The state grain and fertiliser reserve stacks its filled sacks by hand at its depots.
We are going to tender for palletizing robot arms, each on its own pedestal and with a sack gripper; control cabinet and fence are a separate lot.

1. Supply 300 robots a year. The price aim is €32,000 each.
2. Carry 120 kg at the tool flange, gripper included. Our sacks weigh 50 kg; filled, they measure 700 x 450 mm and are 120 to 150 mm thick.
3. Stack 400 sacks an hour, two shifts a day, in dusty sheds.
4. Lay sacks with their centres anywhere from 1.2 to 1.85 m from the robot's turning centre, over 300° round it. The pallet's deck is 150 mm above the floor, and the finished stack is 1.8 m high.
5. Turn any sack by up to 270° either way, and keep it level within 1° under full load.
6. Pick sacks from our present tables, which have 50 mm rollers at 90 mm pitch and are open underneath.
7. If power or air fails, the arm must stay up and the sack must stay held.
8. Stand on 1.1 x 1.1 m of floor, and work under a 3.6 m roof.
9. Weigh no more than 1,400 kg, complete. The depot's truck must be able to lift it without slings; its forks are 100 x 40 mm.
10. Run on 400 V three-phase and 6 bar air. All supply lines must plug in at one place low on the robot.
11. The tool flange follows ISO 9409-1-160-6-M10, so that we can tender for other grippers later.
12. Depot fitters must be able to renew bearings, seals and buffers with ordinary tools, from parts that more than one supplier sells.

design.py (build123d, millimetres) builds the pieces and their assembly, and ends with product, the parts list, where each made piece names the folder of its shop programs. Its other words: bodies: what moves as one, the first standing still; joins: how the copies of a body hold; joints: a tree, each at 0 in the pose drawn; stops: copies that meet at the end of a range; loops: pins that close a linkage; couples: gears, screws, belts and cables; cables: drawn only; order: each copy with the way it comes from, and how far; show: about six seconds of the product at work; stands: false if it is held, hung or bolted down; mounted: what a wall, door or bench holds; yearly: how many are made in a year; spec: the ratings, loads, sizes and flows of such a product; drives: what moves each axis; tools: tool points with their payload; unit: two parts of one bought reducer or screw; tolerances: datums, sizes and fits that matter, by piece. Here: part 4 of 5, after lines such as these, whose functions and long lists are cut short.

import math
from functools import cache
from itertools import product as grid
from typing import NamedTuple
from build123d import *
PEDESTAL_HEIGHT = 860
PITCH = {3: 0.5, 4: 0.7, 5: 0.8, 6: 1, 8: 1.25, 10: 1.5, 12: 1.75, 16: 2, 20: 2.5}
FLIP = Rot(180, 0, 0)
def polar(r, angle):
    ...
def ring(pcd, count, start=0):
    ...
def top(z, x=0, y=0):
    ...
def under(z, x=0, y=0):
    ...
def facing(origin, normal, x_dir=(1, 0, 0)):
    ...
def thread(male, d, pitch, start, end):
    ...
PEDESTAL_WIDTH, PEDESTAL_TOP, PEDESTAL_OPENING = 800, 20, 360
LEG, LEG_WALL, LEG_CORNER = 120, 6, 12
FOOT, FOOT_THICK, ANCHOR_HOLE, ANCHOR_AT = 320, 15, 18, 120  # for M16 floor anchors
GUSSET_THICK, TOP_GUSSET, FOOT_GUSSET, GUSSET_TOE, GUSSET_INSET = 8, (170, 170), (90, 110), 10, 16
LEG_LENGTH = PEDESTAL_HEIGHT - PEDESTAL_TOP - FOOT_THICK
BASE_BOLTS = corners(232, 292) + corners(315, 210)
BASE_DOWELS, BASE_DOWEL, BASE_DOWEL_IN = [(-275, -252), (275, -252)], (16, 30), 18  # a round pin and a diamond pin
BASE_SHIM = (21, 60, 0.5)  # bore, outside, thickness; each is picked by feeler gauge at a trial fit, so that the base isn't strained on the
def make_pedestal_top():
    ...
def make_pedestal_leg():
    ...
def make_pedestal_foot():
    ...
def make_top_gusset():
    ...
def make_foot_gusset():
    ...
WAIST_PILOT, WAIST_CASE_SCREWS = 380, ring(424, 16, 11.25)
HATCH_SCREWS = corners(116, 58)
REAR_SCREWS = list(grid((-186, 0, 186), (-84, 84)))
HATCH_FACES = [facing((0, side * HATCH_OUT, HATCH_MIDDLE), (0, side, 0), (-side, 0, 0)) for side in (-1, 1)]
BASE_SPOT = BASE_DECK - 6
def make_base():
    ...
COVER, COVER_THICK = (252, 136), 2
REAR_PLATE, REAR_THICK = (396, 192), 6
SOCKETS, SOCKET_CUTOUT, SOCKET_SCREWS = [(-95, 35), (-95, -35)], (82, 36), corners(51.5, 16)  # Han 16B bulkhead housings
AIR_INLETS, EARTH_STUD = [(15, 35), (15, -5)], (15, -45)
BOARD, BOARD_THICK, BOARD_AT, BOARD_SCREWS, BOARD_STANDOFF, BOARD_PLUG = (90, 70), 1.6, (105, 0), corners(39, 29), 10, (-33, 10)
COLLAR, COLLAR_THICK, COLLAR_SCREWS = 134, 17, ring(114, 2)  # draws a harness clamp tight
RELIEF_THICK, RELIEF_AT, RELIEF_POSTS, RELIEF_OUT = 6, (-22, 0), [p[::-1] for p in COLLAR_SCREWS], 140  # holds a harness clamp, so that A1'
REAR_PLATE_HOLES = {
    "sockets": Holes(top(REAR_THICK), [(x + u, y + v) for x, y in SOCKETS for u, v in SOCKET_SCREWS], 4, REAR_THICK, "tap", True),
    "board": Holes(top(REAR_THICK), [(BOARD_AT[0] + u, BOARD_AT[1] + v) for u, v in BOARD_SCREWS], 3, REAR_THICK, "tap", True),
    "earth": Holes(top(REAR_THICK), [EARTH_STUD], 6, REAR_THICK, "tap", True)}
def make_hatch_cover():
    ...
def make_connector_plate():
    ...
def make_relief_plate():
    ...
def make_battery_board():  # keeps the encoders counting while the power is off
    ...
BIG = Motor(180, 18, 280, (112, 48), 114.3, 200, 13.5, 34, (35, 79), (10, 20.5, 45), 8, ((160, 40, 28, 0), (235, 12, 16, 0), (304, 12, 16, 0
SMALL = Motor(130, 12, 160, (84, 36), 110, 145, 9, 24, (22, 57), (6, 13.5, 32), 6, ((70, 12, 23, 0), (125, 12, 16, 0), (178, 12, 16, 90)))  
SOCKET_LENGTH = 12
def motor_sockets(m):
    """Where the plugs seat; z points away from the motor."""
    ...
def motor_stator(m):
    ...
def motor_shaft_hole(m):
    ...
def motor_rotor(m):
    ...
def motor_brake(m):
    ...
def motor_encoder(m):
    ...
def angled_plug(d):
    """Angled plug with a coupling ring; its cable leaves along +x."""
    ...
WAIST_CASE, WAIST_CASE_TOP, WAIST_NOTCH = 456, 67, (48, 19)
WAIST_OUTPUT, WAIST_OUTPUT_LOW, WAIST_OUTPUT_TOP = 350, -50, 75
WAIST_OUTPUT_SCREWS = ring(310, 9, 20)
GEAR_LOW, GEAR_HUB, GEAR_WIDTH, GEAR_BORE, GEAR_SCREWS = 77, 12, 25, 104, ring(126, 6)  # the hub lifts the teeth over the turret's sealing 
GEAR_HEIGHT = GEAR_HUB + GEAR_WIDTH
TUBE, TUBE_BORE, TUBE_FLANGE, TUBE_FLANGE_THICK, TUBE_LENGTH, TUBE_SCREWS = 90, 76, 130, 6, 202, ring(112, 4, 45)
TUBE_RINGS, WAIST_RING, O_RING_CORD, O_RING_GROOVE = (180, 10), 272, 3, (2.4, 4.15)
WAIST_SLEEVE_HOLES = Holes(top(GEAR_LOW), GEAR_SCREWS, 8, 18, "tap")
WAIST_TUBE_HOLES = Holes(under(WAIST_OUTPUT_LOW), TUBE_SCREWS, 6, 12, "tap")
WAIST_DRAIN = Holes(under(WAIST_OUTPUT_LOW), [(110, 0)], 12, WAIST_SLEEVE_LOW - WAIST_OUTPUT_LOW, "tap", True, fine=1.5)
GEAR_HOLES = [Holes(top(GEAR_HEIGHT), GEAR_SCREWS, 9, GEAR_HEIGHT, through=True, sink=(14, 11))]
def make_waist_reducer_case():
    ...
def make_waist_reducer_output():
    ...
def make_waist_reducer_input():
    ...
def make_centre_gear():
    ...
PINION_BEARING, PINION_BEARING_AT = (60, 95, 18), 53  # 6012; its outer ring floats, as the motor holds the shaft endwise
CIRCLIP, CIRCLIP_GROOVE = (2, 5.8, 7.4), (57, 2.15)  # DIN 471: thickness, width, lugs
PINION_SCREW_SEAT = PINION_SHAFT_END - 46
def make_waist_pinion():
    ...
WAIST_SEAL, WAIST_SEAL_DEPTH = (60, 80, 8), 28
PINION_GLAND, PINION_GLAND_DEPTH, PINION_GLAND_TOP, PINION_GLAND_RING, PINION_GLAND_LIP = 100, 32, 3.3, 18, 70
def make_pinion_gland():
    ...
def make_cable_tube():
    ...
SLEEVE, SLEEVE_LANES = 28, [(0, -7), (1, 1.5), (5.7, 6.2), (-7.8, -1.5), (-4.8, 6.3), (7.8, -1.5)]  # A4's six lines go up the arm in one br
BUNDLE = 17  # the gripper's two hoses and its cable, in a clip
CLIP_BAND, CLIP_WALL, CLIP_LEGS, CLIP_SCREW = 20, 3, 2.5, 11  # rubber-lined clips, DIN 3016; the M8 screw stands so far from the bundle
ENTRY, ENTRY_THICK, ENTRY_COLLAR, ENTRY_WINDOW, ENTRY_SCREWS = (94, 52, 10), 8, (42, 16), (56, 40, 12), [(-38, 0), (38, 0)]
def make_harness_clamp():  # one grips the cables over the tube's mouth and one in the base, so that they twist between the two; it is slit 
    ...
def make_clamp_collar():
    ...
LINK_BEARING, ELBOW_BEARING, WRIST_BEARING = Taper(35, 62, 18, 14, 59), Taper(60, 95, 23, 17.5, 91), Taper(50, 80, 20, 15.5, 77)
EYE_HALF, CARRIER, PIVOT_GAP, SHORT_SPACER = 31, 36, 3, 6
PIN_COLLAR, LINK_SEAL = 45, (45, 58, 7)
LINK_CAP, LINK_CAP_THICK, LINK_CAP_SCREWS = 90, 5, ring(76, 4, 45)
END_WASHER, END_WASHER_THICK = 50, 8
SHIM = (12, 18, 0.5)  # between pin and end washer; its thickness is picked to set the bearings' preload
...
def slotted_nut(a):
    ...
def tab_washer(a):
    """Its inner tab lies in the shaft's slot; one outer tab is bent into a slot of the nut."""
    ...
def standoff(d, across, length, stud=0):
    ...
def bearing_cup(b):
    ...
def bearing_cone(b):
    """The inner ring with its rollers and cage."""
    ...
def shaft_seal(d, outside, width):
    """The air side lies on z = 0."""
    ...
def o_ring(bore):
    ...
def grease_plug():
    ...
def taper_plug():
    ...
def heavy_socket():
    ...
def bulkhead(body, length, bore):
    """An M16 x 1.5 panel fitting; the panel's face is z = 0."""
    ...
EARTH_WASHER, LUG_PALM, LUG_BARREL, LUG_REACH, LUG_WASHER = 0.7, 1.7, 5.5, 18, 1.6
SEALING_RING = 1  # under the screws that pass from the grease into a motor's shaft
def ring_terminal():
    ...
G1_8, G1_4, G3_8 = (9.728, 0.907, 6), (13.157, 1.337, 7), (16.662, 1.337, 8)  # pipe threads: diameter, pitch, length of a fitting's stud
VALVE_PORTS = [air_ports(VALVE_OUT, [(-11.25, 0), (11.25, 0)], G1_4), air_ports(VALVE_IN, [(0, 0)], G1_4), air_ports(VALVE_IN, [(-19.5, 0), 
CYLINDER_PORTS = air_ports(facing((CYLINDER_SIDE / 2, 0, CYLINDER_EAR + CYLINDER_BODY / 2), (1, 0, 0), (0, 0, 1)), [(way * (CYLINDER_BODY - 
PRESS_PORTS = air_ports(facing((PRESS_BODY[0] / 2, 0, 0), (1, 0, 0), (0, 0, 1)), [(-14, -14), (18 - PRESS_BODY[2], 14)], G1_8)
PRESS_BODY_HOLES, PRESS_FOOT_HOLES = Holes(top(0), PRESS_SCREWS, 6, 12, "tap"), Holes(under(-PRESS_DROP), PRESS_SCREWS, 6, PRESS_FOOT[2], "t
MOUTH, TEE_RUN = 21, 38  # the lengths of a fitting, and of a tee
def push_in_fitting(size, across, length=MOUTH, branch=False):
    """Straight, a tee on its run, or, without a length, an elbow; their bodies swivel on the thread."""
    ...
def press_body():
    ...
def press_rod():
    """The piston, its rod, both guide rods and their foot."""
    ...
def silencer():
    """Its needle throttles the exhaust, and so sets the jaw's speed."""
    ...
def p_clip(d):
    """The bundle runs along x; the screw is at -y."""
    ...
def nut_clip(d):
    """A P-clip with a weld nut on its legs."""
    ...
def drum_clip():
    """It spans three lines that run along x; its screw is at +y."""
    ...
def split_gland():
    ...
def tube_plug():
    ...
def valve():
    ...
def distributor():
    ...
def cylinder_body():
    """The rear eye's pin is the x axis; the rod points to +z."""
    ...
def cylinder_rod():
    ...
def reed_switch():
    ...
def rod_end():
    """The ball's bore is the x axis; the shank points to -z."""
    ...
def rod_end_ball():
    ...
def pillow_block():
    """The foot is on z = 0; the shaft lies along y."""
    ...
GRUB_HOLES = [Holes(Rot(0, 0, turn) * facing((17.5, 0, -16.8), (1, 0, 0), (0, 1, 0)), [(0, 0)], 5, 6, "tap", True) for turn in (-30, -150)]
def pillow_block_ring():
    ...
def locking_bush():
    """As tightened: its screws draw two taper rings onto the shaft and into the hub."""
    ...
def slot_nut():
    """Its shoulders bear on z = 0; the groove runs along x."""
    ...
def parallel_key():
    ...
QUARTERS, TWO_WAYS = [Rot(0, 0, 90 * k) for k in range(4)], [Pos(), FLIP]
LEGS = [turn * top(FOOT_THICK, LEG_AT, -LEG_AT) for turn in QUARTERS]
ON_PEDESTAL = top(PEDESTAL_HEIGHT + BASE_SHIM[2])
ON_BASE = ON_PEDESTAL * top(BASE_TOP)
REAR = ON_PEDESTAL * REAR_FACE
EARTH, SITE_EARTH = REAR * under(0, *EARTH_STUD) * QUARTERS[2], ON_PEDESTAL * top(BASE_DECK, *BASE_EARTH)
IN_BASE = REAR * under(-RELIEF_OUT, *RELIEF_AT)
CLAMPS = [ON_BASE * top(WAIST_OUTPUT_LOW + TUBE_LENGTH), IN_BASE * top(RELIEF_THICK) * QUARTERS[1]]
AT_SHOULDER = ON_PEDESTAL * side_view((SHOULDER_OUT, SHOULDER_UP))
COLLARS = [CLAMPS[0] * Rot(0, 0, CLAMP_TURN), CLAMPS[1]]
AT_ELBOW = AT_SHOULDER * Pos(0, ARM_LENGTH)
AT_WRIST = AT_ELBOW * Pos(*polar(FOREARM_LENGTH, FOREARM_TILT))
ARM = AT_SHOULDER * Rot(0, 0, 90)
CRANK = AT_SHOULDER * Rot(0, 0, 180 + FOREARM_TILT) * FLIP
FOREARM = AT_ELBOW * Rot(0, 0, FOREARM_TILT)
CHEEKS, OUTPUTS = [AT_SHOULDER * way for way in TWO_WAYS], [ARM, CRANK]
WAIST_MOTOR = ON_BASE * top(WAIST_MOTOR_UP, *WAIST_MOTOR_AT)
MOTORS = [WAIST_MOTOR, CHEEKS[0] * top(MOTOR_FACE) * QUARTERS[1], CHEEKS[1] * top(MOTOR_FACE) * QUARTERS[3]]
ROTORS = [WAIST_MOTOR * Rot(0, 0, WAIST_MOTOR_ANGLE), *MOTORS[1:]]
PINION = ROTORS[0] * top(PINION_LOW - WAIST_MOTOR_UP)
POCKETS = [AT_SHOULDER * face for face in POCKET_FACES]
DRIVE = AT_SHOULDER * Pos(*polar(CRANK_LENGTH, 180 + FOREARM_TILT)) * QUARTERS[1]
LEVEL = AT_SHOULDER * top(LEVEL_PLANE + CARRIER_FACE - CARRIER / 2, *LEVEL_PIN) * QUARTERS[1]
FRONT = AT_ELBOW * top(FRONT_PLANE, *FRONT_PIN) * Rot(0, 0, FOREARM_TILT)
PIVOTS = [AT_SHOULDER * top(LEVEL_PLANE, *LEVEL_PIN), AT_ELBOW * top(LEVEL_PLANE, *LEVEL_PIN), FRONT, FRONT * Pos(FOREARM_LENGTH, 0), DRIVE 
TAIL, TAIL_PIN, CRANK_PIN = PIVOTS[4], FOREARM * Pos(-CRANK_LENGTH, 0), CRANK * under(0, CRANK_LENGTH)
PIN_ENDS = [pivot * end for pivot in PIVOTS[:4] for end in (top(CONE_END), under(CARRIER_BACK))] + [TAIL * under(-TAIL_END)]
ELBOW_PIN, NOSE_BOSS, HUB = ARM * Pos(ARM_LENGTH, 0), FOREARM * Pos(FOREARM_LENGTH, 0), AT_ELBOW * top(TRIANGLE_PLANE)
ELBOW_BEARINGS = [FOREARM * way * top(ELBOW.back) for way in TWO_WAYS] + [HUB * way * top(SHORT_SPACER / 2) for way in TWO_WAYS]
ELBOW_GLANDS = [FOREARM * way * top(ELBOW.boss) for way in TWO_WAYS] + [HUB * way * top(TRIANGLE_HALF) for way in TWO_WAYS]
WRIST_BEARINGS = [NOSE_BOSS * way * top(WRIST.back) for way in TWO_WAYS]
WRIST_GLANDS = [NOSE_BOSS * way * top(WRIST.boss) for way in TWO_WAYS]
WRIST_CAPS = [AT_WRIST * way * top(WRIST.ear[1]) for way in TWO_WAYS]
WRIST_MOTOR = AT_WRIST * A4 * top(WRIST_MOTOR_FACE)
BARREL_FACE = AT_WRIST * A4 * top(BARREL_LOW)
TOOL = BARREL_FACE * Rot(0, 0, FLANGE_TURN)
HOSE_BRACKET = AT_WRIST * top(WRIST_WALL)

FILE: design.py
PORTS = [HOSE_BRACKET * facing((BRACKET_BEND_AT - BRACKET_THICK, y, BRACKET_PORT_OUT), (-1, 0, 0), (0, 1, 0)) for y in BRACKET_PORTS]
INLETS = [REAR * top(REAR_THICK, *spot) for spot in AIR_INLETS]
POWER_PLUGS = [motor * motor_sockets(BIG)[0] for motor in MOTORS] + [WRIST_MOTOR * motor_sockets(SMALL)[0] * Rot(0, 0, -35)]
ENTRIES = [FOREARM * HARNESS_OUT, AT_WRIST * WRIST_ENTRY]
BUFFERS = [ARM * place for place in ARM_BUFFERS] + [AT_SHOULDER * TURRET_HOLES[name].face for name in ("shoulder buffer", "crank buffer", "horn buffer", "heel buffer")]
SLEEVE_CLIPS = [ARM * place for place in ARM_CLIPS]
SIGNAL_PLUGS = [motor * socket * Rot(0, 0, turn) for motor in MOTORS for socket, turn in zip(motor_sockets(BIG)[1:], (45, -35))]
SIGNAL_PLUGS += [WRIST_MOTOR * socket * Rot(0, 0, turn) for socket, turn in zip(motor_sockets(SMALL)[1:], (-40, -60))]
GRIPPER = TOOL * top(TOOL_FACE - ADAPTER_LENGTH - PLATE_THICK)
HALVES = [GRIPPER, GRIPPER * QUARTERS[2]]
JAWS = [half * top(-JAW_DROP, 0, JAW_AT) for half in HALVES]
BLOCKS = [jaw * facing((way * BEAM_AT, 0, BLOCK_HEIGHT), (0, 0, -1), (0, way, 0)) for jaw in JAWS for way in (1, -1)]
RINGS = [block * facing((0, 0, BLOCK_HEIGHT), (0, 1, 0)) for block in BLOCKS]
SHAFTS = [jaw * facing((0, 0, 0), (1, 0, 0), (0, *LEVER_PIN)) for jaw in JAWS]
SWING_ARMS = [jaw * facing((x - SWING_THICK / 2, 0, 0), (1, 0, 0), (0, 1, 0)) for jaw in JAWS for x in (SWING_AT, -SWING_AT)]
RAILS = [jaw * facing((-RAIL_LENGTH / 2, TINE_OUT + TINE, z), (1, 0, 0), (0, 1, 0)) for jaw in JAWS for z in RAIL_HEIGHTS]
CYLINDERS = [jaw * facing((CYLINDER_AT, CYLINDER_BACK, CYLINDER_UP), (0, *polar(1, CYLINDER_TILT)), (-1, 0, 0)) for jaw in JAWS]
BALLS = [shaft * under(CYLINDER_AT, LEVER_LENGTH) for shaft in SHAFTS]
CLEVISES = [half * Pos(*CLEVIS_AT) for half in HALVES]
VALVES = [half * top(PLATE_THICK, *VALVE_AT) for half in HALVES[::-1]]
ON_DISTRIBUTOR = GRIPPER * top(PLATE_THICK, *DISTRIBUTOR_AT)
ON_DRUM = AT_WRIST * A4 * top(-GRIPPER_DROP)
STAY = ON_DRUM * top(STAY_SHELF) * QUARTERS[1]
HOSE_CLIPS = [AT_WRIST * BARREL_CLIP, STAY * STAY_FACE * Pos(0, STAY_CLIP_UP) * QUARTERS[2], GRIPPER * PLATE_CLIP]
CLIP_SEATS = [place * top(CLIP_LEGS, 0, -d / 2 - CLIP_SCREW) for places, d in ((SLEEVE_CLIPS, SLEEVE), (HOSE_CLIPS, BUNDLE)) for place in places]
PRESSES = [half * Pos(*PRESS_AT) for half in HALVES]
PRESS_ELBOWS = [press * p * Rot(0, 0, turn) for (press, p), turn in zip(grid(PRESSES, PRESS_PORTS.at()), (90, 90, 245, 270))]
REEDS = [cylinder * top(CYLINDER_EAR + CYLINDER_BODY - CYLINDER_CAP - 20 - back, 0, CYLINDER_SIDE / 2 - 2) for cylinder in CYLINDERS for back in (0, STROKE)]
VALVE_TEES = [place * p * QUARTERS[3] for place in VALVES for p in VALVE_PORTS[0].at()]
VALVE_FITTINGS = [place * VALVE_PORTS[1].at()[0] * Rot(0, 0, turn) for place, turn in zip(VALVES, (-130, -50))]
CYLINDER_FITTINGS = [cylinder * p * turn for cylinder, turn in zip(CYLINDERS, QUARTERS[::2]) for p in CYLINDER_PORTS.at()]
TINE_PLACES = [jaw * Pos(TINE_PITCH * (k - (TINES - 1) / 2), 0) for jaw in JAWS for k in range(TINES)]
INPUT_SEATS = [PINION * under(PINION_SCREW_SEAT), *[rotor * under(INPUT_LOW - MOTOR_FACE) for rotor in ROTORS[1:]]]


def at(places, piece):
    return [place * piece for place in places]


def seats(places, spots, z=0):
    return [place * top(z, *spot) for place in places for spot in spots]


def moved(places, by):
    return [place * by for place in places]


if __name__ == "__main__":
    assembly = Compound(children=[
        *at(moved(LEGS, top(-FOOT_THICK)), make_pedestal_foot()),  # Pedestal foot
        *at(LEGS, make_pedestal_leg()),  # Pedestal leg
        *at([leg * turn * facing((LEG / 2, GUSSET_THICK / 2, 0), (0, -1, 0)) for leg in LEGS for turn in QUARTERS], make_foot_gusset()),  # Foot gusset
        top(PEDESTAL_HEIGHT - PEDESTAL_TOP) * make_pedestal_top(),  # Pedestal top-1
        *at([leg * turn * facing((LEG / 2, way * (LEG / 2 - GUSSET_INSET - GUSSET_THICK / 2) - GUSSET_THICK / 2, LEG_LENGTH), (0, 1, 0)) for leg in LEGS for turn, way in ((QUARTERS[1], -1), (QUARTERS[2], 1))], make_top_gusset()),  # Top gusset
        ON_PEDESTAL * top(-BASE_DOWEL_IN, *BASE_DOWELS[0]) * dowel(*BASE_DOWEL),  # Base dowel-1
        ON_PEDESTAL * top(-BASE_DOWEL_IN, *BASE_DOWELS[1]) * diamond_pin(*BASE_DOWEL, BASE_DOWEL_IN),  # Diamond pin-1
        *at(seats([top(PEDESTAL_HEIGHT)], BASE_BOLTS), washer(*BASE_SHIM)),  # Base shim
        ON_PEDESTAL * make_base(),  # Base-1
        *at(seats([ON_PEDESTAL], BASE_BOLTS, BASE_SPOT), washer(21, 37, 3)),  # Base washer
        *at(seats([ON_PEDESTAL], BASE_BOLTS, BASE_SPOT + 3), cap_screw(20, 55)),  # Base screw
        *at([ON_PEDESTAL * face for face in HATCH_FACES], make_hatch_cover()),  # Hatch cover
        *at(seats([ON_PEDESTAL * face for face in HATCH_FACES], HATCH_SCREWS, COVER_THICK), button_screw(6, 12)),  # Hatch screw
        REAR * make_connector_plate(),  # Connector plate-1
        *at(seats([REAR], REAR_SCREWS, REAR_THICK), button_screw(6, 16)),  # Connector plate screw
        *at(seats([REAR], SOCKETS, REAR_THICK), heavy_socket()),  # Harness socket
        *at(moved([REAR * p for p in REAR_PLATE_HOLES["sockets"].at()], top(5)), cap_screw(4, 10)),  # Socket screw
        *at([EARTH, SITE_EARTH], washer(6.4, 11, EARTH_WASHER)),  # Earth lock washer
        EARTH * top(EARTH_WASHER) * ring_terminal(),  # Earth lug-1
        *at([EARTH * top(EARTH_WASHER + LUG_PALM), SITE_EARTH * top(EARTH_WASHER)], washer(6.4, 12, LUG_WASHER)),  # Earth washer
        *at(moved([EARTH * top(LUG_PALM), SITE_EARTH], top(EARTH_WASHER + LUG_WASHER)), cap_screw(6, 10)),  # Earth screw
        *at([REAR * p * under(-REAR_THICK) for p in REAR_PLATE_HOLES["board"].at()], standoff(3, 5.5, BOARD_STANDOFF, 6)),  # Board standoff
        REAR * under(-BOARD_STANDOFF, *BOARD_AT) * make_battery_board(),  # Battery board-1
        *at(seats([REAR * under(-BOARD_STANDOFF, *BOARD_AT)], BOARD_SCREWS, BOARD_THICK), cap_screw(3, 6)),  # Board screw
        *at(seats([IN_BASE], RELIEF_POSTS, -RELIEF_OUT), standoff(8, 13, RELIEF_OUT)),  # Relief post
        IN_BASE * make_relief_plate(),  # Relief plate-1
        *at(seats([IN_BASE * under(-RELIEF_OUT - REAR_THICK)], RELIEF_POSTS), button_screw(8, 20)),  # Relief screw
        *at(INLETS + PORTS[:2], bulkhead(15, 16, 8)),  # Air bulkhead
        PORTS[2] * bulkhead(21, 52, 8),  # Gripper socket-1
        *at(moved(INLETS, under(-REAR_THICK)) + moved(PORTS, under(-BRACKET_THICK)), nut(16, 19, 2.8)),  # Bulkhead nut

        ON_BASE * make_waist_reducer_case(),  # Waist reducer case-1
        ON_BASE * make_waist_reducer_output(),  # Waist reducer output-1
        ON_BASE * make_waist_reducer_input(),  # Waist reducer input-1
        *at(seats([ON_BASE], WAIST_CASE_SCREWS, WAIST_CASE_TOP - WAIST_NOTCH[1]), cap_screw(12, 70)),  # Waist case screw
        *at(moved(seats([ON_BASE], WAIST_OUTPUT_SCREWS, WAIST_OUTPUT_LOW + 10), FLIP), cap_screw(16, 140)),  # Waist output screw
        ON_BASE * top(GEAR_LOW) * make_centre_gear(),  # Centre gear-1
        *at(seats([ON_BASE], GEAR_SCREWS, GEAR_LOW + GEAR_HEIGHT - GEAR_HOLES[0].sink[1]), cap_screw(8, 40)),  # Gear screw
        ON_BASE * top(WAIST_OUTPUT_LOW) * make_cable_tube(),  # Cable tube-1
        *at([ON_BASE * top(WAIST_OUTPUT_LOW + z) for z in TUBE_RINGS], o_ring(85)),  # Tube O-ring
        ON_BASE * top(WAIST_OUTPUT_TOP - O_RING_GROOVE[0] + O_RING_CORD / 2) * o_ring(WAIST_RING),  # Waist O-ring-1
        *at([ON_BASE * p for p in WAIST_TUBE_HOLES.at(TUBE_FLANGE_THICK)], cap_screw(6, 16)),  # Tube screw
        *at(CLAMPS, make_harness_clamp()),  # Harness clamp
        *at(COLLARS, make_clamp_collar()),  # Clamp collar
        *at(seats(COLLARS, COLLAR_SCREWS, COLLAR_THICK), cap_screw(8, 35)),  # Collar screw
        AT_SHOULDER * make_turret(),  # Turret-1
        AT_SHOULDER * WAIST * top(WAIST_STOP_ROOT, WAIST_STOP_AT) * make_stop_pin(),  # Stop pin-1
        AT_SHOULDER * STOP_SCREW_AT * top(STOP_SCREW[1]) * set_screw(*STOP_SCREW),  # Stop pin screw-1
        WAIST_MOTOR * make_pinion_gland(),  # Pinion gland-1
        WAIST_MOTOR * top(-PINION_GLAND_RING) * o_ring(95),  # Gland O-ring-1
        WAIST_MOTOR * under(WAIST_SEAL[2] - WAIST_SEAL_DEPTH) * shaft_seal(*WAIST_SEAL),  # Waist seal-1
        PINION * make_waist_pinion(),  # Waist pinion-1
        PINION * top(PINION_BEARING_AT) * ball_bearing_inner(),  # Pinion bearing inner-1
        PINION * top(PINION_BEARING_AT) * ball_bearing_outer(),  # Pinion bearing outer-1
        PINION * top(PINION_BEARING_AT - CIRCLIP[0]) * circlip(),  # Pinion circlip-1
        *at(INPUT_SEATS, washer(8.2, 12, SEALING_RING)),  # Sealing ring
        INPUT_SEATS[0] * top(SEALING_RING) * cap_screw(8, 60),  # Pinion screw-1
        *at(MOTORS, motor_stator(BIG)),  # Motor stator
        *at(ROTORS, motor_rotor(BIG)),  # Motor rotor
        *at(MOTORS, motor_brake(BIG)),  # Motor brake
        *at(MOTORS, motor_encoder(BIG)),  # Motor encoder
        *at(seats(MOTORS, ring(BIG.pcd, 4, 45), BIG.flange), cap_screw(12, 35)),  # Motor screw
        *at(POWER_PLUGS[:3], angled_plug(BIG.sockets[0][2])),  # Power plug
        POWER_PLUGS[3] * angled_plug(SMALL.sockets[0][2]),  # Wrist power plug-1
        *at(SIGNAL_PLUGS, angled_plug(BIG.sockets[1][2])),  # Signal plug
        *at([AT_SHOULDER * TURRET_HOLES["fill"].at()[0], ON_BASE * WAIST_DRAIN.at()[0], *seats(CHEEKS, GREASE_PORTS, MOTOR_FACE), TOOL * FLANGE_HOLES[-1].face], grease_plug()),  # Grease plug
        AT_SHOULDER * NECK_VENT * top(-0.5) * taper_plug(),  # Vent plug-1
        *at(POCKETS, make_pocket_plate()),  # Pocket plate
        *at(moved(POCKETS, facing((-POCKET_LENGTH / 2, POCKET_MIDDLE, POCKET_PLATE_THICK + POCKET_TUBE[0] / 2), (1, 0, 0), (0, 0, 1))), make_pocket_tube()),  # Pocket tube
        *at(seats(POCKETS, POCKET_SCREWS, POCKET_PLATE_THICK), cap_screw(12, 25)),  # Pocket screw

        *at(CHEEKS, make_shoulder_reducer_case()),  # Shoulder reducer case
        *at(OUTPUTS, make_shoulder_reducer_output()),  # Shoulder reducer output
        *at(ROTORS[1:], make_shoulder_reducer_input()),  # Shoulder reducer input
        *at(moved(INPUT_SEATS[1:], top(SEALING_RING)), cap_screw(8, 45)),  # Shoulder input screw
        *at(seats(OUTPUTS, OUTPUT_SCREWS, OUTPUT_SCREW_SEAT), cap_screw(16, 120)),  # Shoulder output screw
        *at(moved(seats(OUTPUTS, OUTPUT_DOWEL_AT, OUTPUT_FACE - OUTPUT_DOWEL_HOLE.depth), Rot(0, 0, OUTPUT_DOWEL_TURN)), diamond_pin(*OUTPUT_DOWEL, OUTPUT_DOWEL_HOLE.depth)),  # Output dowel
        *at(moved(CHEEKS, top(CASE_BACK + 5)), o_ring(251)),  # Shoulder O-ring
        *at(CHEEKS, make_motor_plate()),  # Motor plate
        *at(moved(CHEEKS, under(SHOULDER_SEAL_AT + SHOULDER_SEAL[2])), shaft_seal(*SHOULDER_SEAL)),  # Shoulder seal
        *at(seats(CHEEKS, CASE_SCREWS, CHEEK_OUT), cap_screw(12, 60)),  # Shoulder case screw
        ARM * make_lower_arm(),  # Lower arm-1
        *at(BUFFERS[:3], stop_buffer(*ARM_BUFFER)),  # Arm buffer
        BUFFERS[3] * stop_buffer(*SHOULDER_BUFFER),  # Shoulder buffer-1
        *at(BUFFERS[4:], stop_buffer(*CRANK_BUFFER)),  # Crank buffer
        *at(SLEEVE_CLIPS, p_clip(SLEEVE)),  # Sleeve clip
        FOREARM * FOREARM_CLIP * nut_clip(SLEEVE),  # Forearm clip-1
        FOREARM * FOREARM_CLIP_SCREW * button_screw(8, 20),  # Forearm clip screw-1
        *at(HOSE_CLIPS, p_clip(BUNDLE)),  # Hose clip
        *at(CLIP_SEATS, button_screw(8, 12)),  # Clip screw
        *at(ENTRIES, split_gland()),  # Harness gland
        *at(seats(ENTRIES, ENTRY_SCREWS, ENTRY_THICK), button_screw(6, 20)),  # Harness gland screw
        CRANK * make_crank(),  # Crank-1
        CRANK_PIN * make_crank_pin(),  # Crank pin-1
        *at([CRANK_PIN * p for p in CRANK_PIN_HOLES[1].at()], cap_screw(6, 20)),  # Crank pin screw
        *at([DRIVE * way * top(SHORT_SPACER / 2) for way in TWO_WAYS], bearing_cup(CRANK_BEARING)),  # Crank bearing cup
        *at([DRIVE * way * top(SHORT_SPACER / 2) for way in TWO_WAYS], bearing_cone(CRANK_BEARING)),  # Crank bearing cone
        DRIVE * make_crank_spacer(),  # Crank spacer-1
        DRIVE * top(-EYE_HALF) * shaft_seal(*CRANK_SEAL),  # Crank seal-1
        DRIVE * top(CRANK_CONE_END) * make_crank_washer(),  # Crank washer-1
        DRIVE * make_crank_cap(),  # Crank cap-1

        DRIVE * make_drive_link(),  # Drive link-1
        LEVEL * make_levelling_link(),  # Levelling link-1
        FRONT * make_front_link(),  # Front link-1
        AT_ELBOW * make_triangle(),  # Triangle-1
        *at([pivot * way * top(SHORT_SPACER / 2) for pivot in PIVOTS for way in TWO_WAYS], bearing_cup(LINK_BEARING)),  # Link bearing cup
        *at([pivot * way * top(SHORT_SPACER / 2) for pivot in PIVOTS for way in TWO_WAYS], bearing_cone(LINK_BEARING)),  # Link bearing cone
        *at(PIVOTS, make_link_spacer()),  # Link spacer
        *at(moved(PIVOTS, top(-LINK_SEAL_AT)) + [TAIL * under(LINK_SEAL_AT)], shaft_seal(*LINK_SEAL)),  # Link seal
        *at(PIVOTS[:4], make_link_pin()),  # Link pin
        *at(PIVOTS[:4], make_link_cap()),  # Link cap
        TAIL * make_link_gland(),  # Link gland-1
        *at(seats(PIVOTS, LINK_CAP_SCREWS, EYE_HALF + LINK_CAP_THICK) + seats([DRIVE], CRANK_CAP_SCREWS, EYE_HALF + LINK_CAP_THICK), flat_screw(5, 16)),  # Link cap screw
        TAIL_PIN * make_tail_pin(),  # Tail pin-1
        *at([TAIL_PIN * p for p in TAIL_PIN_HOLES[1].at()], cap_screw(5, 16)),  # Tail pin screw
        TAIL * make_tail_sleeve(),  # Tail sleeve-1
        *at(moved(PIN_ENDS[::2] + [DRIVE * top(CRANK_CONE_END)], FLIP), washer(*SHIM)),  # Shim
        *at(PIN_ENDS, make_end_washer()),  # End washer

        *at(moved(PIN_ENDS + [DRIVE * top(CRANK_CONE_END)], top(END_WASHER_THICK)), flat_screw(10, 25)),  # End screw

        FOREARM * make_forearm(),  # Forearm-1
        FOREARM * top(ELBOW.boss, *MARK_AT) * make_mastering_block(),  # Mastering block-1
        *at(seats([FOREARM * top(ELBOW.boss, *MARK_AT)], MARK_SCREWS, MARK_THICK), cap_screw(6, 30)),  # Mastering screw
        *at(ELBOW_BEARINGS, bearing_cup(ELBOW_BEARING)),  # Elbow bearing cup
        *at(ELBOW_BEARINGS, bearing_cone(ELBOW_BEARING)),  # Elbow bearing cone
        FOREARM * make_elbow_spacer(),  # Elbow spacer-1
        HUB * make_triangle_spacer(),  # Triangle spacer-1
        *at(ELBOW_GLANDS[:3], make_elbow_gland()),  # Elbow gland
        ELBOW_GLANDS[3] * make_triangle_cap(),  # Triangle cap-1
        *at(moved(ELBOW_GLANDS[:3], under(GLAND_THICK - 0.5)), shaft_seal(*ELBOW.seal)),  # Elbow seal
        *at(seats(ELBOW_GLANDS, ELBOW.gland_ring, GLAND_THICK), flat_screw(6, 20)),  # Elbow gland screw
        ELBOW_PIN * make_elbow_shaft(),  # Elbow shaft-1
        ELBOW_PIN * make_elbow_sleeve(),  # Elbow sleeve-1
        ELBOW_PIN * under(ELBOW.nut_at) * tab_washer(ELBOW),  # Elbow tab washer-1
        ELBOW_PIN * under(ELBOW.nut_at - ELBOW.lock[1]) * slotted_nut(ELBOW),  # Elbow nut-1
        *at([ELBOW_PIN * p for p in shaft_holes(ELBOW)[0].at()], cap_screw(6, 20)),  # Elbow shaft screw
        ELBOW_PIN * top(ELBOW.ear[1]) * make_elbow_cap(),  # Elbow cap-1
        *at(seats([ELBOW_PIN], ELBOW.cap_ring, ELBOW.ear[1] + ELBOW.cap[1] - CAP_NOTCH[1]), cap_screw(4, 25)),  # Elbow cap screw

        AT_WRIST * make_wrist_housing(),  # Wrist housing-1
        *at(WRIST_BEARINGS, bearing_cup(WRIST_BEARING)),  # Wrist bearing cup
        *at(WRIST_BEARINGS, bearing_cone(WRIST_BEARING)),  # Wrist bearing cone
        NOSE_BOSS * make_wrist_spacer(),  # Wrist spacer-1
        *at(WRIST_GLANDS, make_wrist_gland()),  # Wrist gland
        *at(moved(WRIST_GLANDS, under(GLAND_THICK - 0.5)), shaft_seal(*WRIST.seal)),  # Wrist seal
        *at(seats(WRIST_GLANDS, WRIST.gland_ring, GLAND_THICK), flat_screw(5, 20)),  # Wrist gland screw
        AT_WRIST * make_wrist_shaft(),  # Wrist shaft-1
        AT_WRIST * make_wrist_sleeve(),  # Wrist sleeve-1
        AT_WRIST * under(WRIST.nut_at) * tab_washer(WRIST),  # Wrist tab washer-1
        AT_WRIST * under(WRIST.nut_at - WRIST.lock[1]) * slotted_nut(WRIST),  # Wrist nut-1
        *at([AT_WRIST * p for p in shaft_holes(WRIST)[0].at()], cap_screw(5, 16)),  # Wrist shaft screw
        *at(WRIST_CAPS, make_wrist_cap()),  # Wrist cap
        *at(seats(WRIST_CAPS, WRIST.cap_ring, WRIST.cap[1] - CAP_NOTCH[1]), cap_screw(4, 20)),  # Wrist cap screw
        WRIST_MOTOR * motor_stator(SMALL),  # Wrist motor stator-1
        WRIST_MOTOR * motor_rotor(SMALL),  # Wrist motor rotor-1
        WRIST_MOTOR * motor_brake(SMALL),  # Wrist motor brake-1
        WRIST_MOTOR * motor_encoder(SMALL),  # Wrist motor encoder-1
        *at(seats([WRIST_MOTOR], ring(SMALL.pcd, 4, 45), SMALL.flange), cap_screw(8, 25)),  # Wrist motor screw
        WRIST_MOTOR * under(WRIST_SEAL[2] - WRIST_SEAL_DEPTH) * shaft_seal(*WRIST_SEAL),  # Wrist motor seal-1
        BARREL_FACE * make_wrist_reducer_case(),  # Wrist reducer case-1
        TOOL * make_wrist_reducer_output(),  # Wrist reducer output-1
        WRIST_MOTOR * make_wrist_reducer_input(),  # Wrist reducer input-1
        BARREL_FACE * under(WRIST_INPUT_LOW) * washer(6.2, 10, SEALING_RING),  # Wrist sealing ring-1
        BARREL_FACE * under(WRIST_INPUT_LOW - SEALING_RING) * cap_screw(6, 65),  # Wrist input screw-1
        *at([AT_WRIST * port * top(-0.5) for port in WRIST_PORTS], taper_plug()),  # Wrist grease plug
        BARREL_FACE * top(8) * o_ring(155),  # Wrist O-ring-1
        *at(seats([BARREL_FACE * under(WRIST_CASE_SEAT)], WRIST_CASE_SCREWS), cap_screw(8, 30)),  # Wrist case screw
        TOOL * top(WRIST_OUTPUT_FACE + O_RING_GROOVE[0] - O_RING_CORD / 2) * o_ring(WRIST_RING),  # Flange O-ring-1
        TOOL * make_tool_flange(),  # Tool flange-1
        TOOL * top(WRIST_OUTPUT_FACE - FLANGE_DOWELS_IN, *WRIST_DOWEL_AT[0]) * diamond_pin(*WRIST_DOWEL, FLANGE_DOWELS_IN),  # Wrist dowel-1
        *at([TOOL * p for p in FLANGE_HOLES[0].at(-FLANGE_HOLES[0].sink[1])], cap_screw(10, 30)),  # Flange screw
        HOSE_BRACKET * make_hose_bracket(),  # Hose bracket-1
        *at(seats([HOSE_BRACKET], BRACKET_SCREWS, BRACKET_THICK), cap_screw(6, 12)),  # Bracket screw

        TOOL * under(TOOL_FACE + FLANGE_DOWELS_IN, *TOOL_DOWEL[0]) * diamond_pin(*FLANGE_DOWEL, FLANGE_DOWELS_IN),  # Flange dowel-1
        TOOL * top(TOOL_FACE) * make_gripper_adapter(),  # Gripper adapter-1
        *at([TOOL * top(TOOL_FACE) * p for p in ADAPTER_HOLES[0].at()], cap_screw(10, 25)),  # Adapter screw
        GRIPPER * make_gripper_plate(),  # Gripper plate-1
        GRIPPER * top(0, *PLATE_DOWELS[0]) * dowel(*PLATE_DOWEL),  # Plate dowel-1
        GRIPPER * under(PLATE_DOWEL[1], *PLATE_DOWELS[1]) * diamond_pin(*PLATE_DOWEL, PLATE_DOWEL[1] - PLATE_THICK),  # Plate diamond pin-1
        *at(seats([GRIPPER * FLIP], PLATE_SCREWS), washer(10.5, 20, 2)),  # Plate washer
        *at(seats([GRIPPER * FLIP], PLATE_SCREWS, 2), cap_screw(10, 35)),  # Plate screw
        *at(moved(HALVES, facing((BEAM_AT, 0, -BEAM / 2), (0, 1, 0))), make_beam()),  # Beam
        *at(moved(seats([GRIPPER], BEAM_SCREWS, -BEAM_LIP), QUARTERS[1]) + seats(BLOCKS, BLOCK_BOLTS, -PAD_THICK - BEAM_LIP), slot_nut()),  # Slot nut
        *at(seats([GRIPPER], BEAM_SCREWS, PLATE_THICK), cap_screw(8, 20)),  # Beam screw
        *at(moved(BLOCKS, top(-PAD_THICK)), make_bearing_pad()),  # Bearing pad
        *at(BLOCKS, pillow_block()),  # Pillow block
        *at(RINGS, pillow_block_ring()),  # Pillow block ring
        *at([place * holes.at(-0.01)[0] for place in RINGS for holes in GRUB_HOLES], set_screw(5, 5)),  # Grub screw
        *at(seats(BLOCKS, BLOCK_BOLTS, BLOCK_FOOT[2]), washer(8.4, 23, BLOCK_WASHER)),  # Block washer
        *at(seats(BLOCKS, BLOCK_BOLTS, BLOCK_FOOT[2] + BLOCK_WASHER), cap_screw(8, 40)),  # Block screw
        *at(SHAFTS, make_jaw_shaft()),  # Jaw shaft
        *at(moved(SHAFTS, KEY_SEAT), parallel_key()),  # Jaw key
        *at(moved(SHAFTS, top(LEVER_FROM)), make_jaw_lever()),  # Jaw lever
        *at(moved(SHAFTS, top(LEVER_FROM) * LEVER_HOLES[2].at(12 + JAW_SHAFT / 2 - LEVER_HUB)[0]), set_screw(6, 12)),  # Lever set screw
        *at(SWING_ARMS, make_swing_arm()),  # Swing arm
        *at([arm * way for arm, way in zip(SWING_ARMS, [Pos(), under(SWING_THICK)] * 2)], locking_bush()),  # Locking bush
        *at(RAILS, make_tine_rail()),  # Tine rail
        *at(TINE_PLACES, make_tine()),  # Tine
        *at(moved(TINE_PLACES, facing((0, TINE_TIP, TINE_LOW), (0, -1, 0))), tube_plug()),  # Tine plug
        *at([rail * p * FLIP for rail in RAILS for p in RAIL_HOLES[0].at(-TINE_WALL)], cap_screw(6, 12)),  # Rail screw
        *at(CLEVISES, make_cylinder_clevis()),  # Cylinder clevis
        *at(seats(CLEVISES, CLEVIS_SCREWS, PLATE_THICK), flat_screw(10, 30)),  # Clevis screw
        *at(moved(CLEVISES, CLEVIS_HOLES[1].at()[0] * under(-CLEVIS[0])), shoulder_bolt()),  # Clevis bolt
        *at(moved(CLEVISES, CLEVIS_HOLES[1].at()[0]), nylon_nut()),  # Clevis nut
        *at(CYLINDERS, cylinder_body()),  # Cylinder body
        *at(CYLINDERS, cylinder_rod()),  # Cylinder rod
        *at(REEDS, reed_switch()),  # Reed switch
        *at(moved(CYLINDERS, top(ROD_SHOULDER)), nut(ROD_THREAD[0], 24, JAM_NUT)),  # Jam nut
        *at(moved(CYLINDERS, top(CYLINDER_SPAN)), rod_end()),  # Rod end
        *at(BALLS, rod_end_ball()),  # Rod end ball
        *at(moved(BALLS, under(-BALL_WIDTH / 2)), washer(17, 30, BALL_WASHER)),  # Ball washer
        *at(moved(BALLS, top(BALL_WIDTH / 2)), cap_screw(16, 45)),  # Ball screw
        *at(VALVES, valve()),  # Valve
        *at(seats(VALVES, VALVE_SCREWS, 22), cap_screw(4, 30)),  # Valve screw
        ON_DISTRIBUTOR * distributor(),  # Distributor-1
        *at(seats([ON_DISTRIBUTOR], DISTRIBUTOR_SCREWS, DISTRIBUTOR[2]), cap_screw(4, 30)),  # Distributor screw
        *at(VALVE_FITTINGS, push_in_fitting(G1_4, 16, 0, True)),  # Valve fitting
        *at(VALVE_TEES, push_in_fitting(G1_4, 16, TEE_RUN, True)),  # Valve tee
        *at(CYLINDER_FITTINGS, push_in_fitting(G3_8, 20, 0, True)),  # Cylinder fitting
        *at([place * p for place in VALVES for p in VALVE_PORTS[2].at()], silencer()),  # Silencer
        ON_DRUM * make_hose_drum(),  # Hose drum-1
        STAY * make_drum_stay(),  # Drum stay-1
        *at([STAY * p for p in STAY_HOLES[0].at()], cap_screw(6, 16)),  # Stay screw
        ON_DRUM * DRUM_CLIP_AT * drum_clip(),  # Drum clip-1
        ON_DRUM * DRUM_HOLES[0].at(DRUM_CLIP[1])[0] * button_screw(4, 6),  # Drum clip screw-1
        GRIPPER * top(PLATE_THICK) * make_hose_fence(),  # Hose fence-1
        *at([GRIPPER * p for p in PLATE_HOLES[-1].at()], flat_screw(4, 20)),  # Fence screw
        *at(PRESSES, press_body()),  # Press body
        *at(PRESSES, press_rod()),  # Press rod
        *at(PRESS_ELBOWS, push_in_fitting(G1_8, 13, 0, True)),  # Press elbow
        *at(seats(PRESSES, PRESS_SCREWS, PLATE_THICK), flat_screw(6, 20)),  # Press screw
        GRIPPER * top(-PRESS_DROP - PRESS_THICK) * make_press_plate(),  # Press plate-1
        *at(seats(moved(PRESSES, under(-PRESS_DROP - PRESS_THICK)), PRESS_SCREWS), button_screw(6, 12)),  # Press plate screw
    ])


# ---------------------------------------------------------------- product
ORANGE, GREY, BLACK = "#f39a0b paint", "#b4b8ae paint", "black paint"


def copies(name, count=1, group=0):
    """The names of a piece's copies, in groups of count."""
    return [f"{name}-{group * count + k + 1}" for k in range(count)]


def one(*names, k=0):
    return [f"{name}-{k + 1}" for name in names]


def made(material, finish, *names):
    return {name: {"folder": name.lower().replace(" ", "_"), "material": material, "finish": finish} for name in names}


def standard(size, *names, finish="blackened steel"):
    return {name: {"bought": size, "finish": finish} for name in names}


def bought(title, material, finish, grams, *threads):
    return {"bought": title, "material": material, "finish": finish, "grams": grams, **({"threads": list(threads)} if threads else {})}


def axial(male, d, pitch, z0, z1):
    return thread(male, d, pitch, (0, 0, z0), (0, 0, z1))


def motor_pieces(name, title, m, grams):
    sockets = [thread(True, d, 1, place.position, (place * top(SOCKET_LENGTH)).position) for (_, _, d, _), place in zip(m.sockets, motor_sockets(m))]
    return {f"{name} stator": bought(title, "aluminium, steel and copper", BLACK, grams[0], *sockets[:2]), f"{name} rotor": bought(title, "steel", "bright steel", grams[1], *motor_shaft_hole(m).threads()),
            f"{name} brake": bought(title, "steel", "zinc steel", grams[2]), f"{name} encoder": bought(title, "aluminium", BLACK, grams[3], sockets[2])}


def bearing_pieces(name, number, b, grams):
    title = f"taper roller bearing {number}, {b.d} x {b.outside} x {b.width}"
    return {f"{name} bearing {part}": bought(title, "bearing steel 100Cr6", "ground steel", g) for part, g in zip(("cup", "cone"), grams)}


def seal_piece(size, grams):
    return bought("rotary shaft seal {} x {} x {}, type A, nbr".format(*size), "rubber", "black rubber", grams)


WAIST_REDUCER = "hollow cycloidal reducer, size 320C, 35.61 to 1, 3136 N m, with main bearings"
SHOULDER_REDUCER = "cycloidal reducer, flange 325, 159 to 1, 4900 N m, with main bearings"
WRIST_REDUCER = "cycloidal reducer, size 40E, 81 to 1, 412 N m, with main bearings"
AIR_CYLINDER = "air cylinder 63 x 80 with rear eye, end cushions, 2140 N end lock at the rod's end and two 24 V reed switches, 1870 N at 6 bar"
PRESS_CYLINDER = "guided compact air cylinder 25 x 100, 295 N at 6 bar"
BALL_BEARING = "deep groove ball bearing 6012, 60 x 95 x 18"
BALL_JOINT = "female rod end M16 x 1.5, bore 16, 28.5 kN"
PILLOW_BLOCK = "pedestal ball bearing unit, bore 25, centre height 36.5, 14 kN"
PIECES = {
    **made("mild steel S235", GREY, "Pedestal foot", "Pedestal leg", "Foot gusset", "Pedestal top", "Top gusset"),
    **made("cast iron", ORANGE, "Base", "Motor plate"),
    **made("ductile iron", ORANGE, "Turret", "Lower arm", "Crank", "Drive link", "Levelling link", "Front link", "Triangle"),
    **made("aluminium A356", ORANGE, "Forearm", "Wrist housing"),
    **made("mild steel S235", BLACK, "Hatch cover", "Connector plate", "Relief plate", "Pocket plate", "Pocket tube", "Hose bracket"),
    **made("alloy steel 42CrMo4", "bright steel", "Centre gear", "Waist pinion", "Link pin", "Crank pin", "Elbow shaft", "Wrist shaft"),
    **made("alloy steel 42CrMo4", ORANGE, "Tail pin"),
    **made("structural steel S355", "blackened steel", "Stop pin"),
    **made("steel C45", "bright steel", "Tail sleeve", "Elbow sleeve", "Wrist sleeve", "Link spacer", "Crank spacer", "Elbow spacer", "Triangle spacer", "Wrist spacer", "Pinion gland"),
    **made("steel C45", "blackened steel", "Cable tube", "End washer", "Crank washer", "Link cap", "Crank cap", "Link gland", "Mastering block", "Tool flange", "Jaw shaft", "Jaw lever"),
    **made("aluminium 6061-T6", ORANGE, "Elbow gland", "Triangle cap", "Elbow cap", "Wrist gland", "Wrist cap"),
    **made("aluminium 6061-T6", "anodised aluminium", "Gripper adapter", "Gripper plate", "Bearing pad", "Cylinder clevis", "Clamp collar"),
    **made("aluminium 6063-T6", "anodised aluminium", "Beam", "Hose fence"),
    **made("aluminium 6061-T6", "#d8283c paint", "Swing arm"),
    **made("stainless steel 304", "stainless steel", "Tine rail", "Tine", "Press plate", "Hose drum", "Drum stay"),
    **made("rubber NBR", "black rubber", "Harness clamp"),
    **made("FR4", "green", "Battery board"),
    **motor_pieces("Motor", "AC servo motor, 180 frame, 400 V 5.5 kW, 35 N m, 3000 rpm at most, thermal protector, 24 V brake of 60 N m, multi-turn encoder", BIG, (17500, 6000, 3300, 700)),
    **motor_pieces("Wrist motor", "AC servo motor, 130 frame, 400 V 1.5 kW, 6 N m, 3000 rpm, thermal protector, 24 V brake, multi-turn encoder", SMALL, (5200, 1700, 1000, 350)),
    "Waist reducer case": bought(WAIST_REDUCER, "alloy steel", ORANGE, 36000),
    "Waist reducer output": bought(WAIST_REDUCER, "alloy steel", "dark steel", 37000, *WAIST_TUBE_HOLES.threads(), *WAIST_DRAIN.threads()),
    "Waist reducer input": bought(WAIST_REDUCER, "alloy steel", "bright steel", 6500, *WAIST_SLEEVE_HOLES.threads()),
    "Shoulder reducer case": bought(SHOULDER_REDUCER, "alloy steel", ORANGE, 20000),
    "Shoulder reducer output": bought(SHOULDER_REDUCER, "alloy steel", "dark steel", 31000),
    "Shoulder reducer input": bought(SHOULDER_REDUCER, "alloy steel", "bright steel", 1000),
    "Wrist reducer case": bought(WRIST_REDUCER, "alloy steel", ORANGE, 4500),
    "Wrist reducer output": bought(WRIST_REDUCER, "alloy steel", "dark steel", 4500, *WRIST_OUTPUT_HOLES.threads()),
    "Wrist reducer input": bought(WRIST_REDUCER, "alloy steel", "bright steel", 380),
    **bearing_pieces("Link", 32007, LINK_BEARING, (75, 150)), **bearing_pieces("Elbow", 32012, ELBOW_BEARING, (190, 400)), **bearing_pieces("Wrist", 32010, WRIST_BEARING, (120, 250)),
    **bearing_pieces("Crank", 32010, CRANK_BEARING, (120, 250)), "Crank seal": seal_piece(CRANK_SEAL, 20),
    "Pinion bearing inner": bought(BALL_BEARING, "bearing steel 100Cr6", "ground steel", 230), "Pinion bearing outer": bought(BALL_BEARING, "bearing steel 100Cr6", "ground steel", 190),
    "Pinion circlip": bought("shaft circlip DIN 471 60 x 2, groove 57 x 2.15", "spring steel", "blackened steel", 13) | {"flexible": True},
    **{name: bought("diamond dowel pin {} x {}, shank s6, hardened and ground".format(*size), "steel", "bright steel", grams)
       for name, size, grams in (("Diamond pin", BASE_DOWEL, 42), ("Output dowel", OUTPUT_DOWEL, 51), ("Wrist dowel", WRIST_DOWEL, 6), ("Flange dowel", FLANGE_DOWEL, 10), ("Plate diamond pin", PLATE_DOWEL, 12))},
    "Base shim": bought("levelling shim ring 21 x 60 x 0.5", "stainless steel 304", "stainless steel", 10),
    **{name: bought("{} stop buffer {} x {}, M{} stud".format(kind, *size), "rubber", finish, grams, axial(True, size[2], PITCH[size[2]], 0, -size[3]))
       for name, kind, size, finish, grams in (("Arm buffer", "polyurethane", ARM_BUFFER, "#c9c41e plastic", 85), ("Shoulder buffer", "150 kN polyurethane", SHOULDER_BUFFER, "black plastic", 900),
                                               ("Crank buffer", "95 kN polyurethane", CRANK_BUFFER, "black plastic", 450))},
    "Link seal": seal_piece(LINK_SEAL, 17), "Elbow seal": seal_piece(ELBOW.seal, 32), "Wrist seal": seal_piece(WRIST.seal, 22),
    "Waist seal": seal_piece(WAIST_SEAL, 38), "Shoulder seal": seal_piece(SHOULDER_SEAL, 30), "Wrist motor seal": seal_piece(WRIST_SEAL, 18),
    **standard("ORING 85x3", "Tube O-ring", finish="black rubber"), **standard("ORING 251x3", "Shoulder O-ring", finish="black rubber"), **standard("ORING 155x3", "Wrist O-ring", finish="black rubber"),
    **standard("ORING 272x3", "Waist O-ring", finish="black rubber"), **standard("ORING 95x3", "Gland O-ring", finish="black rubber"), **standard("ORING 47x3", "Flange O-ring", finish="black rubber"),
    "Sealing ring": bought("flat sealing ring DIN 7603 8 x 12 x 1, copper, for M8", "copper", "copper", 0.5), "Wrist sealing ring": bought("flat sealing ring DIN 7603 6 x 10 x 1, copper, for M6", "copper", "copper", 0.4),
    "Shim": bought("shim ring 12 x 18 x 0.5, steel, DIN 988", "steel", "bright steel", 0.6),
    "Elbow tab washer": bought("tab washer MB12, DIN 5406", "steel", "bright steel", 25), "Wrist tab washer": bought("tab washer MB10, DIN 5406", "steel", "bright steel", 16),
    "Elbow nut": bought("slotted shaft lock nut KM12, DIN 981, M60 x 2", "steel", "blackened steel", 170, axial(False, 60, 2, 0, ELBOW.nut[2])),
    "Wrist nut": bought("slotted shaft lock nut KM10, DIN 981, M50 x 1.5", "steel", "blackened steel", 140, axial(False, 50, 1.5, 0, WRIST.nut[2])),
    "Grease plug": bought("collared screw plug M12x1.5 with captive NBR seal", "steel", ORANGE, 13, axial(True, 12, 1.5, 0, -12)),
    **dict.fromkeys(("Wrist grease plug", "Vent plug"), bought("taper screw plug DIN906 M12x1.5, steel, hexagon socket 6", "steel", ORANGE, 7, axial(True, 12, 1.5, 0, -10))),
    "Power plug": bought("keyed angled servo power plug M28, 4 pins, 630 V 40 A", "zinc and PA6", "black plastic", 150, axial(False, BIG.sockets[0][2], 1, 0, SOCKET_LENGTH)),
    "Wrist power plug": bought("keyed angled servo power plug M23, 4 pins, 630 V 28 A", "zinc and PA6", "black plastic", 100, axial(False, SMALL.sockets[0][2], 1, 0, SOCKET_LENGTH)),
    "Signal plug": bought("keyed angled servo signal plug M16, 7 pins, 30 V 5 A", "zinc and PA6", "black plastic", 40, axial(False, BIG.sockets[1][2], 1, 0, SOCKET_LENGTH)),
    "Harness socket": bought("heavy-duty connector 16B, keyed bulkhead housing with modular insert, 690 V 40 A", "aluminium", "grey paint", 260),
    "Gripper socket": bought("keyed panel connector M16 x 1.5, 12 pins, 30 V 2 A, with its plug", "brass", "nickel", 70, axial(True, 16, 1.5, 0, -20)),
    "Air bulkhead": bought("push-in bulkhead union for 8 mm tube, M16 x 1.5", "brass", "nickel", 30, axial(True, 16, 1.5, 0, -20)),
    "Bulkhead nut": bought("hex lock nut M16x1.5, 19 across flats, 2.8 high", "brass", "nickel", 3, axial(False, 16, 1.5, 0, 2.8)),
    "Earth lug": bought("ring terminal 6 mm2, M6", "copper", "tin", 2), "Earth lock washer": bought("serrated lock washer DIN 6798 A, M6", "spring steel", "zinc steel", 0.4),
    "Board standoff": bought("hexagon standoff M3 x 10 with stud", "brass", "brass", 2, axial(True, 3, 0.5, 0, -6), axial(False, 3, 0.5, BOARD_STANDOFF, BOARD_STANDOFF - 6)),
    "Relief post": bought("hexagon standoff M8 x 140", "steel", "zinc steel", 148, axial(False, 8, 1.25, 0, 16), axial(False, 8, 1.25, RELIEF_OUT, RELIEF_OUT - 16)),
    "Slot nut": bought("T-slot nut for profile, slot 8, M8, steel", "steel", "zinc steel", 11, axial(False, 8, 1.25, 1.2, -6.4)),
    "Pillow block": bought(PILLOW_BLOCK, "cast iron", "dark grey paint", 715),
    "Pillow block ring": bought(PILLOW_BLOCK, "bearing steel 100Cr6", "bright steel", 110, *[t for holes in GRUB_HOLES for t in holes.threads()]),
    "Block washer": bought("thick washer DIN 6340 M8, hardened", "steel", "blackened steel", 11),
    "Locking bush": bought("keyless locking assembly 25 x 50 x 20, 390 N m", "steel", "bright steel", 240),
    "Jaw key": bought("parallel key DIN 6885 A 8 x 7 x 32", "steel C45", "bright steel", 13),
    "Cylinder body": bought(AIR_CYLINDER, "aluminium", "anodised aluminium", 2150, *CYLINDER_PORTS.threads()),
    "Cylinder rod": bought(AIR_CYLINDER, "chromed steel C45", "chrome", 620, axial(True, *ROD_THREAD[:2], ROD_SHOULDER, ROD_SHOULDER + ROD_THREAD[2])),
    "Reed switch": bought(AIR_CYLINDER, "PA6", "black plastic", 1),

    "Press body": bought(PRESS_CYLINDER, "aluminium", "anodised aluminium", 1150, *PRESS_PORTS.threads(), *PRESS_BODY_HOLES.threads()),
    "Press rod": bought(PRESS_CYLINDER, "chromed steel C45", "chrome", 850, *PRESS_FOOT_HOLES.threads()),
    "Press elbow": bought("push-in elbow G1/8 for 8 mm tube, swivelling", "brass", "nickel", 16, axial(True, *G1_8[:2], 0, -G1_8[2])),
    "Rod end": bought(BALL_JOINT, "steel", "zinc steel", 157, axial(False, *ROD_THREAD[:2], -ROD_END, 28 - ROD_END)),
    "Rod end ball": bought(BALL_JOINT, "bearing steel", "chrome", 53),
    "Valve": bought("pneumatic solenoid valve 5/2, G1/4, 24 V DC 3 W, two coils", "aluminium", "dark grey paint", 290, *[t for holes in VALVE_PORTS for t in holes.threads()]),
    "Distributor": bought("junction box with terminals for sensors and valves, eight keyed M8 connectors, 24 V 2 A", "PA6", "black plastic", 110),
    "Valve fitting": bought("push-in elbow G1/4 for 8 mm tube, swivelling", "brass", "nickel", 22, axial(True, *G1_4[:2], 0, -G1_4[2])),
    "Valve tee": bought("push-in run tee G1/4 for two 8 mm tubes, swivelling", "brass", "nickel", 28, axial(True, *G1_4[:2], 0, -G1_4[2])),
    "Cylinder fitting": bought("push-in elbow G3/8 for 8 mm tube, swivelling", "brass", "nickel", 35, axial(True, *G3_8[:2], 0, -G3_8[2])),
    "Silencer": bought("exhaust silencer G1/8 with throttle needle", "brass", "brass", 14, axial(True, *G1_8[:2], 0, -G1_8[2])),
    "Clevis bolt": bought("shoulder bolt ISO 7379, shank 16 x 70, M12", "alloy steel", "blackened steel", 160, axial(True, 12, 1.75, -CLEVIS[0], -CLEVIS[0] - 18)),
    "Hose clip": bought("P-clip 17 mm, band 20 wide, rubber-lined steel, M8", "steel", "zinc steel", 21), "Sleeve clip": bought("P-clip 28 mm, band 20 wide, rubber-lined steel, M8", "steel", "zinc steel", 29),
    "Forearm clip": bought("P-clip 28 mm, band 20 wide, rubber-lined steel, with M8 weld nut", "steel", "zinc steel", 34,
                           thread(False, 8, 1.25, *[(0, -SLEEVE / 2 - CLIP_SCREW, CLIP_LEGS + z) for z in (0, 6.5)])),
    "Drum clip": bought("one-sided pipe clip DIN 72571 for three 8 mm lines", "steel", "zinc steel", 3.5),
    "Harness gland": bought("split flange cable gland with rubber cord grip for a 28 mm sleeve", "PA6", "black plastic", 50),
    "Tine plug": bought("ribbed tube end plug for tube 20 x 20 x 1-2", "polyethylene", "grey plastic", 1.8),
    **standard("ISO2338 16x30", "Base dowel"), **standard("ISO2338 10x24", "Plate dowel"), **standard("ISO7089 M10", "Plate washer"),
    **standard("ISO7089 M20", "Base washer"), **standard("ISO7089 M16", "Ball washer"),
    **standard("ISO7089 M6", "Earth washer", finish="zinc steel"), **standard("ISO7380 M6x16", "Connector plate screw", finish="zinc steel"), **standard("ISO7380 M8x12", "Clip screw", finish="zinc steel"),
    **standard("ISO7040 M12", "Clevis nut"), **standard("ISO4035 M16x1.5", "Jam nut", finish="zinc steel"), **standard("ISO4026 M6x12", "Lever set screw"), **standard("ISO4026 M5x5", "Grub screw"),
    **standard("ISO4026 M8x25", "Stop pin screw"), **standard("ISO7380 M4x6", "Drum clip screw", finish="zinc steel"), **standard("ISO10642 M4x20", "Fence screw"),
    **standard("ISO7380 M6x12", "Hatch screw", "Press plate screw", finish="zinc steel"), **standard("ISO7380 M6x20", "Harness gland screw", finish="zinc steel"),
    **standard("ISO7380 M8x20", "Relief screw", "Forearm clip screw", finish="zinc steel"), **standard("ISO10642 M10x30", "Clevis screw"),
    **standard("ISO10642 M5x16", "Link cap screw"), **standard("ISO10642 M5x20", "Wrist gland screw"), **standard("ISO10642 M6x20", "Elbow gland screw", "Press screw"), **standard("ISO10642 M10x25", "End screw"),
    **standard("ISO4762 M12x60", "Shoulder case screw", finish=ORANGE), **standard("ISO4762 M12x70", "Waist case screw", finish=ORANGE), **standard("ISO4762 M5x16", "Tail pin screw", finish=ORANGE),
    **{name: {"bought": f"ISO4762 {size}", "finish": "blackened steel"} for size, names in {
        "M3x6": ["Board screw"], "M4x10": ["Socket screw"], "M4x20": ["Wrist cap screw"], "M4x25": ["Elbow cap screw"], "M4x30": ["Valve screw", "Distributor screw"], "M5x16": ["Wrist shaft screw"],
        "M6x10": ["Earth screw"], "M6x12": ["Bracket screw", "Rail screw"], "M6x16": ["Tube screw", "Stay screw"], "M6x20": ["Elbow shaft screw", "Crank pin screw"], "M6x30": ["Mastering screw"], "M6x65": ["Wrist input screw"],
        "M8x20": ["Beam screw"], "M8x25": ["Wrist motor screw"], "M8x30": ["Wrist case screw"], "M8x35": ["Collar screw"], "M8x40": ["Gear screw", "Block screw"], "M8x45": ["Shoulder input screw"],
        "M8x60": ["Pinion screw"], "M10x25": ["Adapter screw"], "M10x30": ["Flange screw"], "M10x35": ["Plate screw"], "M12x25": ["Pocket screw"], "M12x35": ["Motor screw"],
        "M16x45": ["Ball screw"], "M16x120": ["Shoulder output screw"], "M16x140": ["Waist output screw"], "M20x55": ["Base screw"]}.items() for name in names}}


def motor_case(k):
    return one("Motor stator", "Motor brake", "Motor encoder", "Power plug", k=k) + copies("Signal plug", 2, k) + copies("Motor screw", 4, k)


def eye_parts(k):
    """What goes with the eye at a link pivot."""
    return copies("Link bearing cup", 2, k) + one("Link spacer", "Link seal", k=k) + copies("Link cap screw", 4, k) + (one("Link cap", k=k) if k < 4 else ["Link gland-1", "Link seal-6"])


def pin_parts(k):
    """What goes with the pin at a link pivot."""
    return copies("Link bearing cone", 2, k) + one("Shim", k=k) + (one("Link pin", k=k) + copies("End washer", 2, k) + copies("End screw", 2, k) if k < 4 else ["Tail pin-1", "Tail sleeve-1", "End washer-9", "End screw-9", *copies("Tail pin screw", 6)])


def shoulder_output(k):
    return one("Shoulder reducer output", "Output dowel", k=k) + copies("Shoulder output screw", len(OUTPUT_SCREWS), k)


BODIES = {
    "base": ["Base-1"],
    "turret": [*one("Turret", "Waist reducer output", "Cable tube", "Waist O-ring", "Harness clamp", "Waist seal", "Pinion gland", "Gland O-ring", "Pinion bearing outer", "Stop pin", "Stop pin screw"),
               *one("Shoulder buffer", "Clamp collar", "Vent plug"), *copies("Crank buffer", 3), *copies("Collar screw", 2),
               *copies("Waist output screw", 9), *copies("Tube screw", 4), *motor_case(0), *motor_case(1), *motor_case(2),
               *copies("Grease plug", 6), *copies("Pocket screw", 6), *copies("Shoulder case screw", 32), *eye_parts(0),
               *[c for name in ("Tube O-ring", "Pocket plate", "Pocket tube", "Shoulder reducer case", "Shoulder O-ring", "Motor plate", "Shoulder seal") for c in copies(name, 2)]],
    "centre gear": [*one("Centre gear", "Waist reducer input"), *copies("Gear screw", 6)],
    "A1 rotor": one("Motor rotor", "Waist pinion", "Pinion bearing inner", "Pinion circlip", "Sealing ring", "Pinion screw"),
    "A2 rotor": ["Motor rotor-2", "Sealing ring-2", *one("Shoulder reducer input", "Shoulder input screw")],
    "A3 rotor": ["Motor rotor-3", "Sealing ring-3", *one("Shoulder reducer input", "Shoulder input screw", k=1)],
    "lower arm": [*one("Lower arm", "Elbow shaft", "Elbow sleeve", "Elbow tab washer", "Elbow nut", "Elbow cap"), *shoulder_output(0), *copies("Elbow bearing cone", 4),
                  *copies("Elbow shaft screw", 6), *copies("Elbow cap screw", 6), *copies("Arm buffer", 3), *copies("Sleeve clip", 2), *copies("Clip screw", 2)],
    "crank": [*one("Crank", "Crank pin", "Crank washer"), "Shim-6", "End screw-10", *shoulder_output(1), *copies("Crank pin screw", 4), *copies("Crank bearing cone", 2)],
    "drive link": [*one("Drive link", "Crank spacer", "Crank seal", "Crank cap"), *copies("Crank bearing cup", 2), *copies("Link cap screw", 4, 5), *eye_parts(4)],
    "levelling link": ["Levelling link-1", *pin_parts(0), *pin_parts(1)],
    "triangle": [*one("Triangle", "Triangle spacer", "Triangle cap"), *one("Elbow gland", "Elbow seal", k=2), *copies("Elbow bearing cup", 2, 1), *copies("Elbow gland screw", 8, 1), *eye_parts(1), *pin_parts(2)],
    "front link": ["Front link-1", *eye_parts(2), *eye_parts(3)],
    "forearm": [*one("Forearm", "Mastering block", "Elbow spacer", "Wrist spacer", "Harness gland", "Forearm clip", "Forearm clip screw"), *pin_parts(4), *copies("Elbow gland screw", 8), *copies("Wrist gland screw", 8),
                *[c for name in ("Mastering screw", "Elbow bearing cup", "Elbow gland", "Elbow seal", "Wrist bearing cup", "Wrist gland", "Wrist seal", "Harness gland screw") for c in copies(name, 2)]],
    "wrist": [*one("Wrist housing", "Wrist shaft", "Wrist sleeve", "Wrist tab washer", "Wrist nut", "Wrist motor stator", "Wrist motor brake", "Wrist motor encoder", "Wrist motor seal", "Wrist reducer case", "Wrist O-ring", "Hose bracket", "Gripper socket"),
              *pin_parts(3), *copies("Wrist bearing cone", 2), *copies("Wrist shaft screw", 6), *copies("Wrist cap", 2), *copies("Wrist cap screw", 12), *copies("Wrist motor screw", 4), *copies("Wrist case screw", 16),
              *one("Wrist power plug", "Hose drum", "Drum stay", "Drum clip", "Drum clip screw"), "Harness gland-2", *copies("Harness gland screw", 2, 1), *copies("Hose clip", 2), *copies("Clip screw", 2, 1), *copies("Stay screw", 2),
              *copies("Signal plug", 2, 3), *copies("Wrist grease plug", 2), *copies("Bracket screw", 2), *copies("Air bulkhead", 2, 1), *copies("Bulkhead nut", 5)[2:]],
    "A4 rotor": one("Wrist motor rotor", "Wrist reducer input", "Wrist sealing ring", "Wrist input screw"),
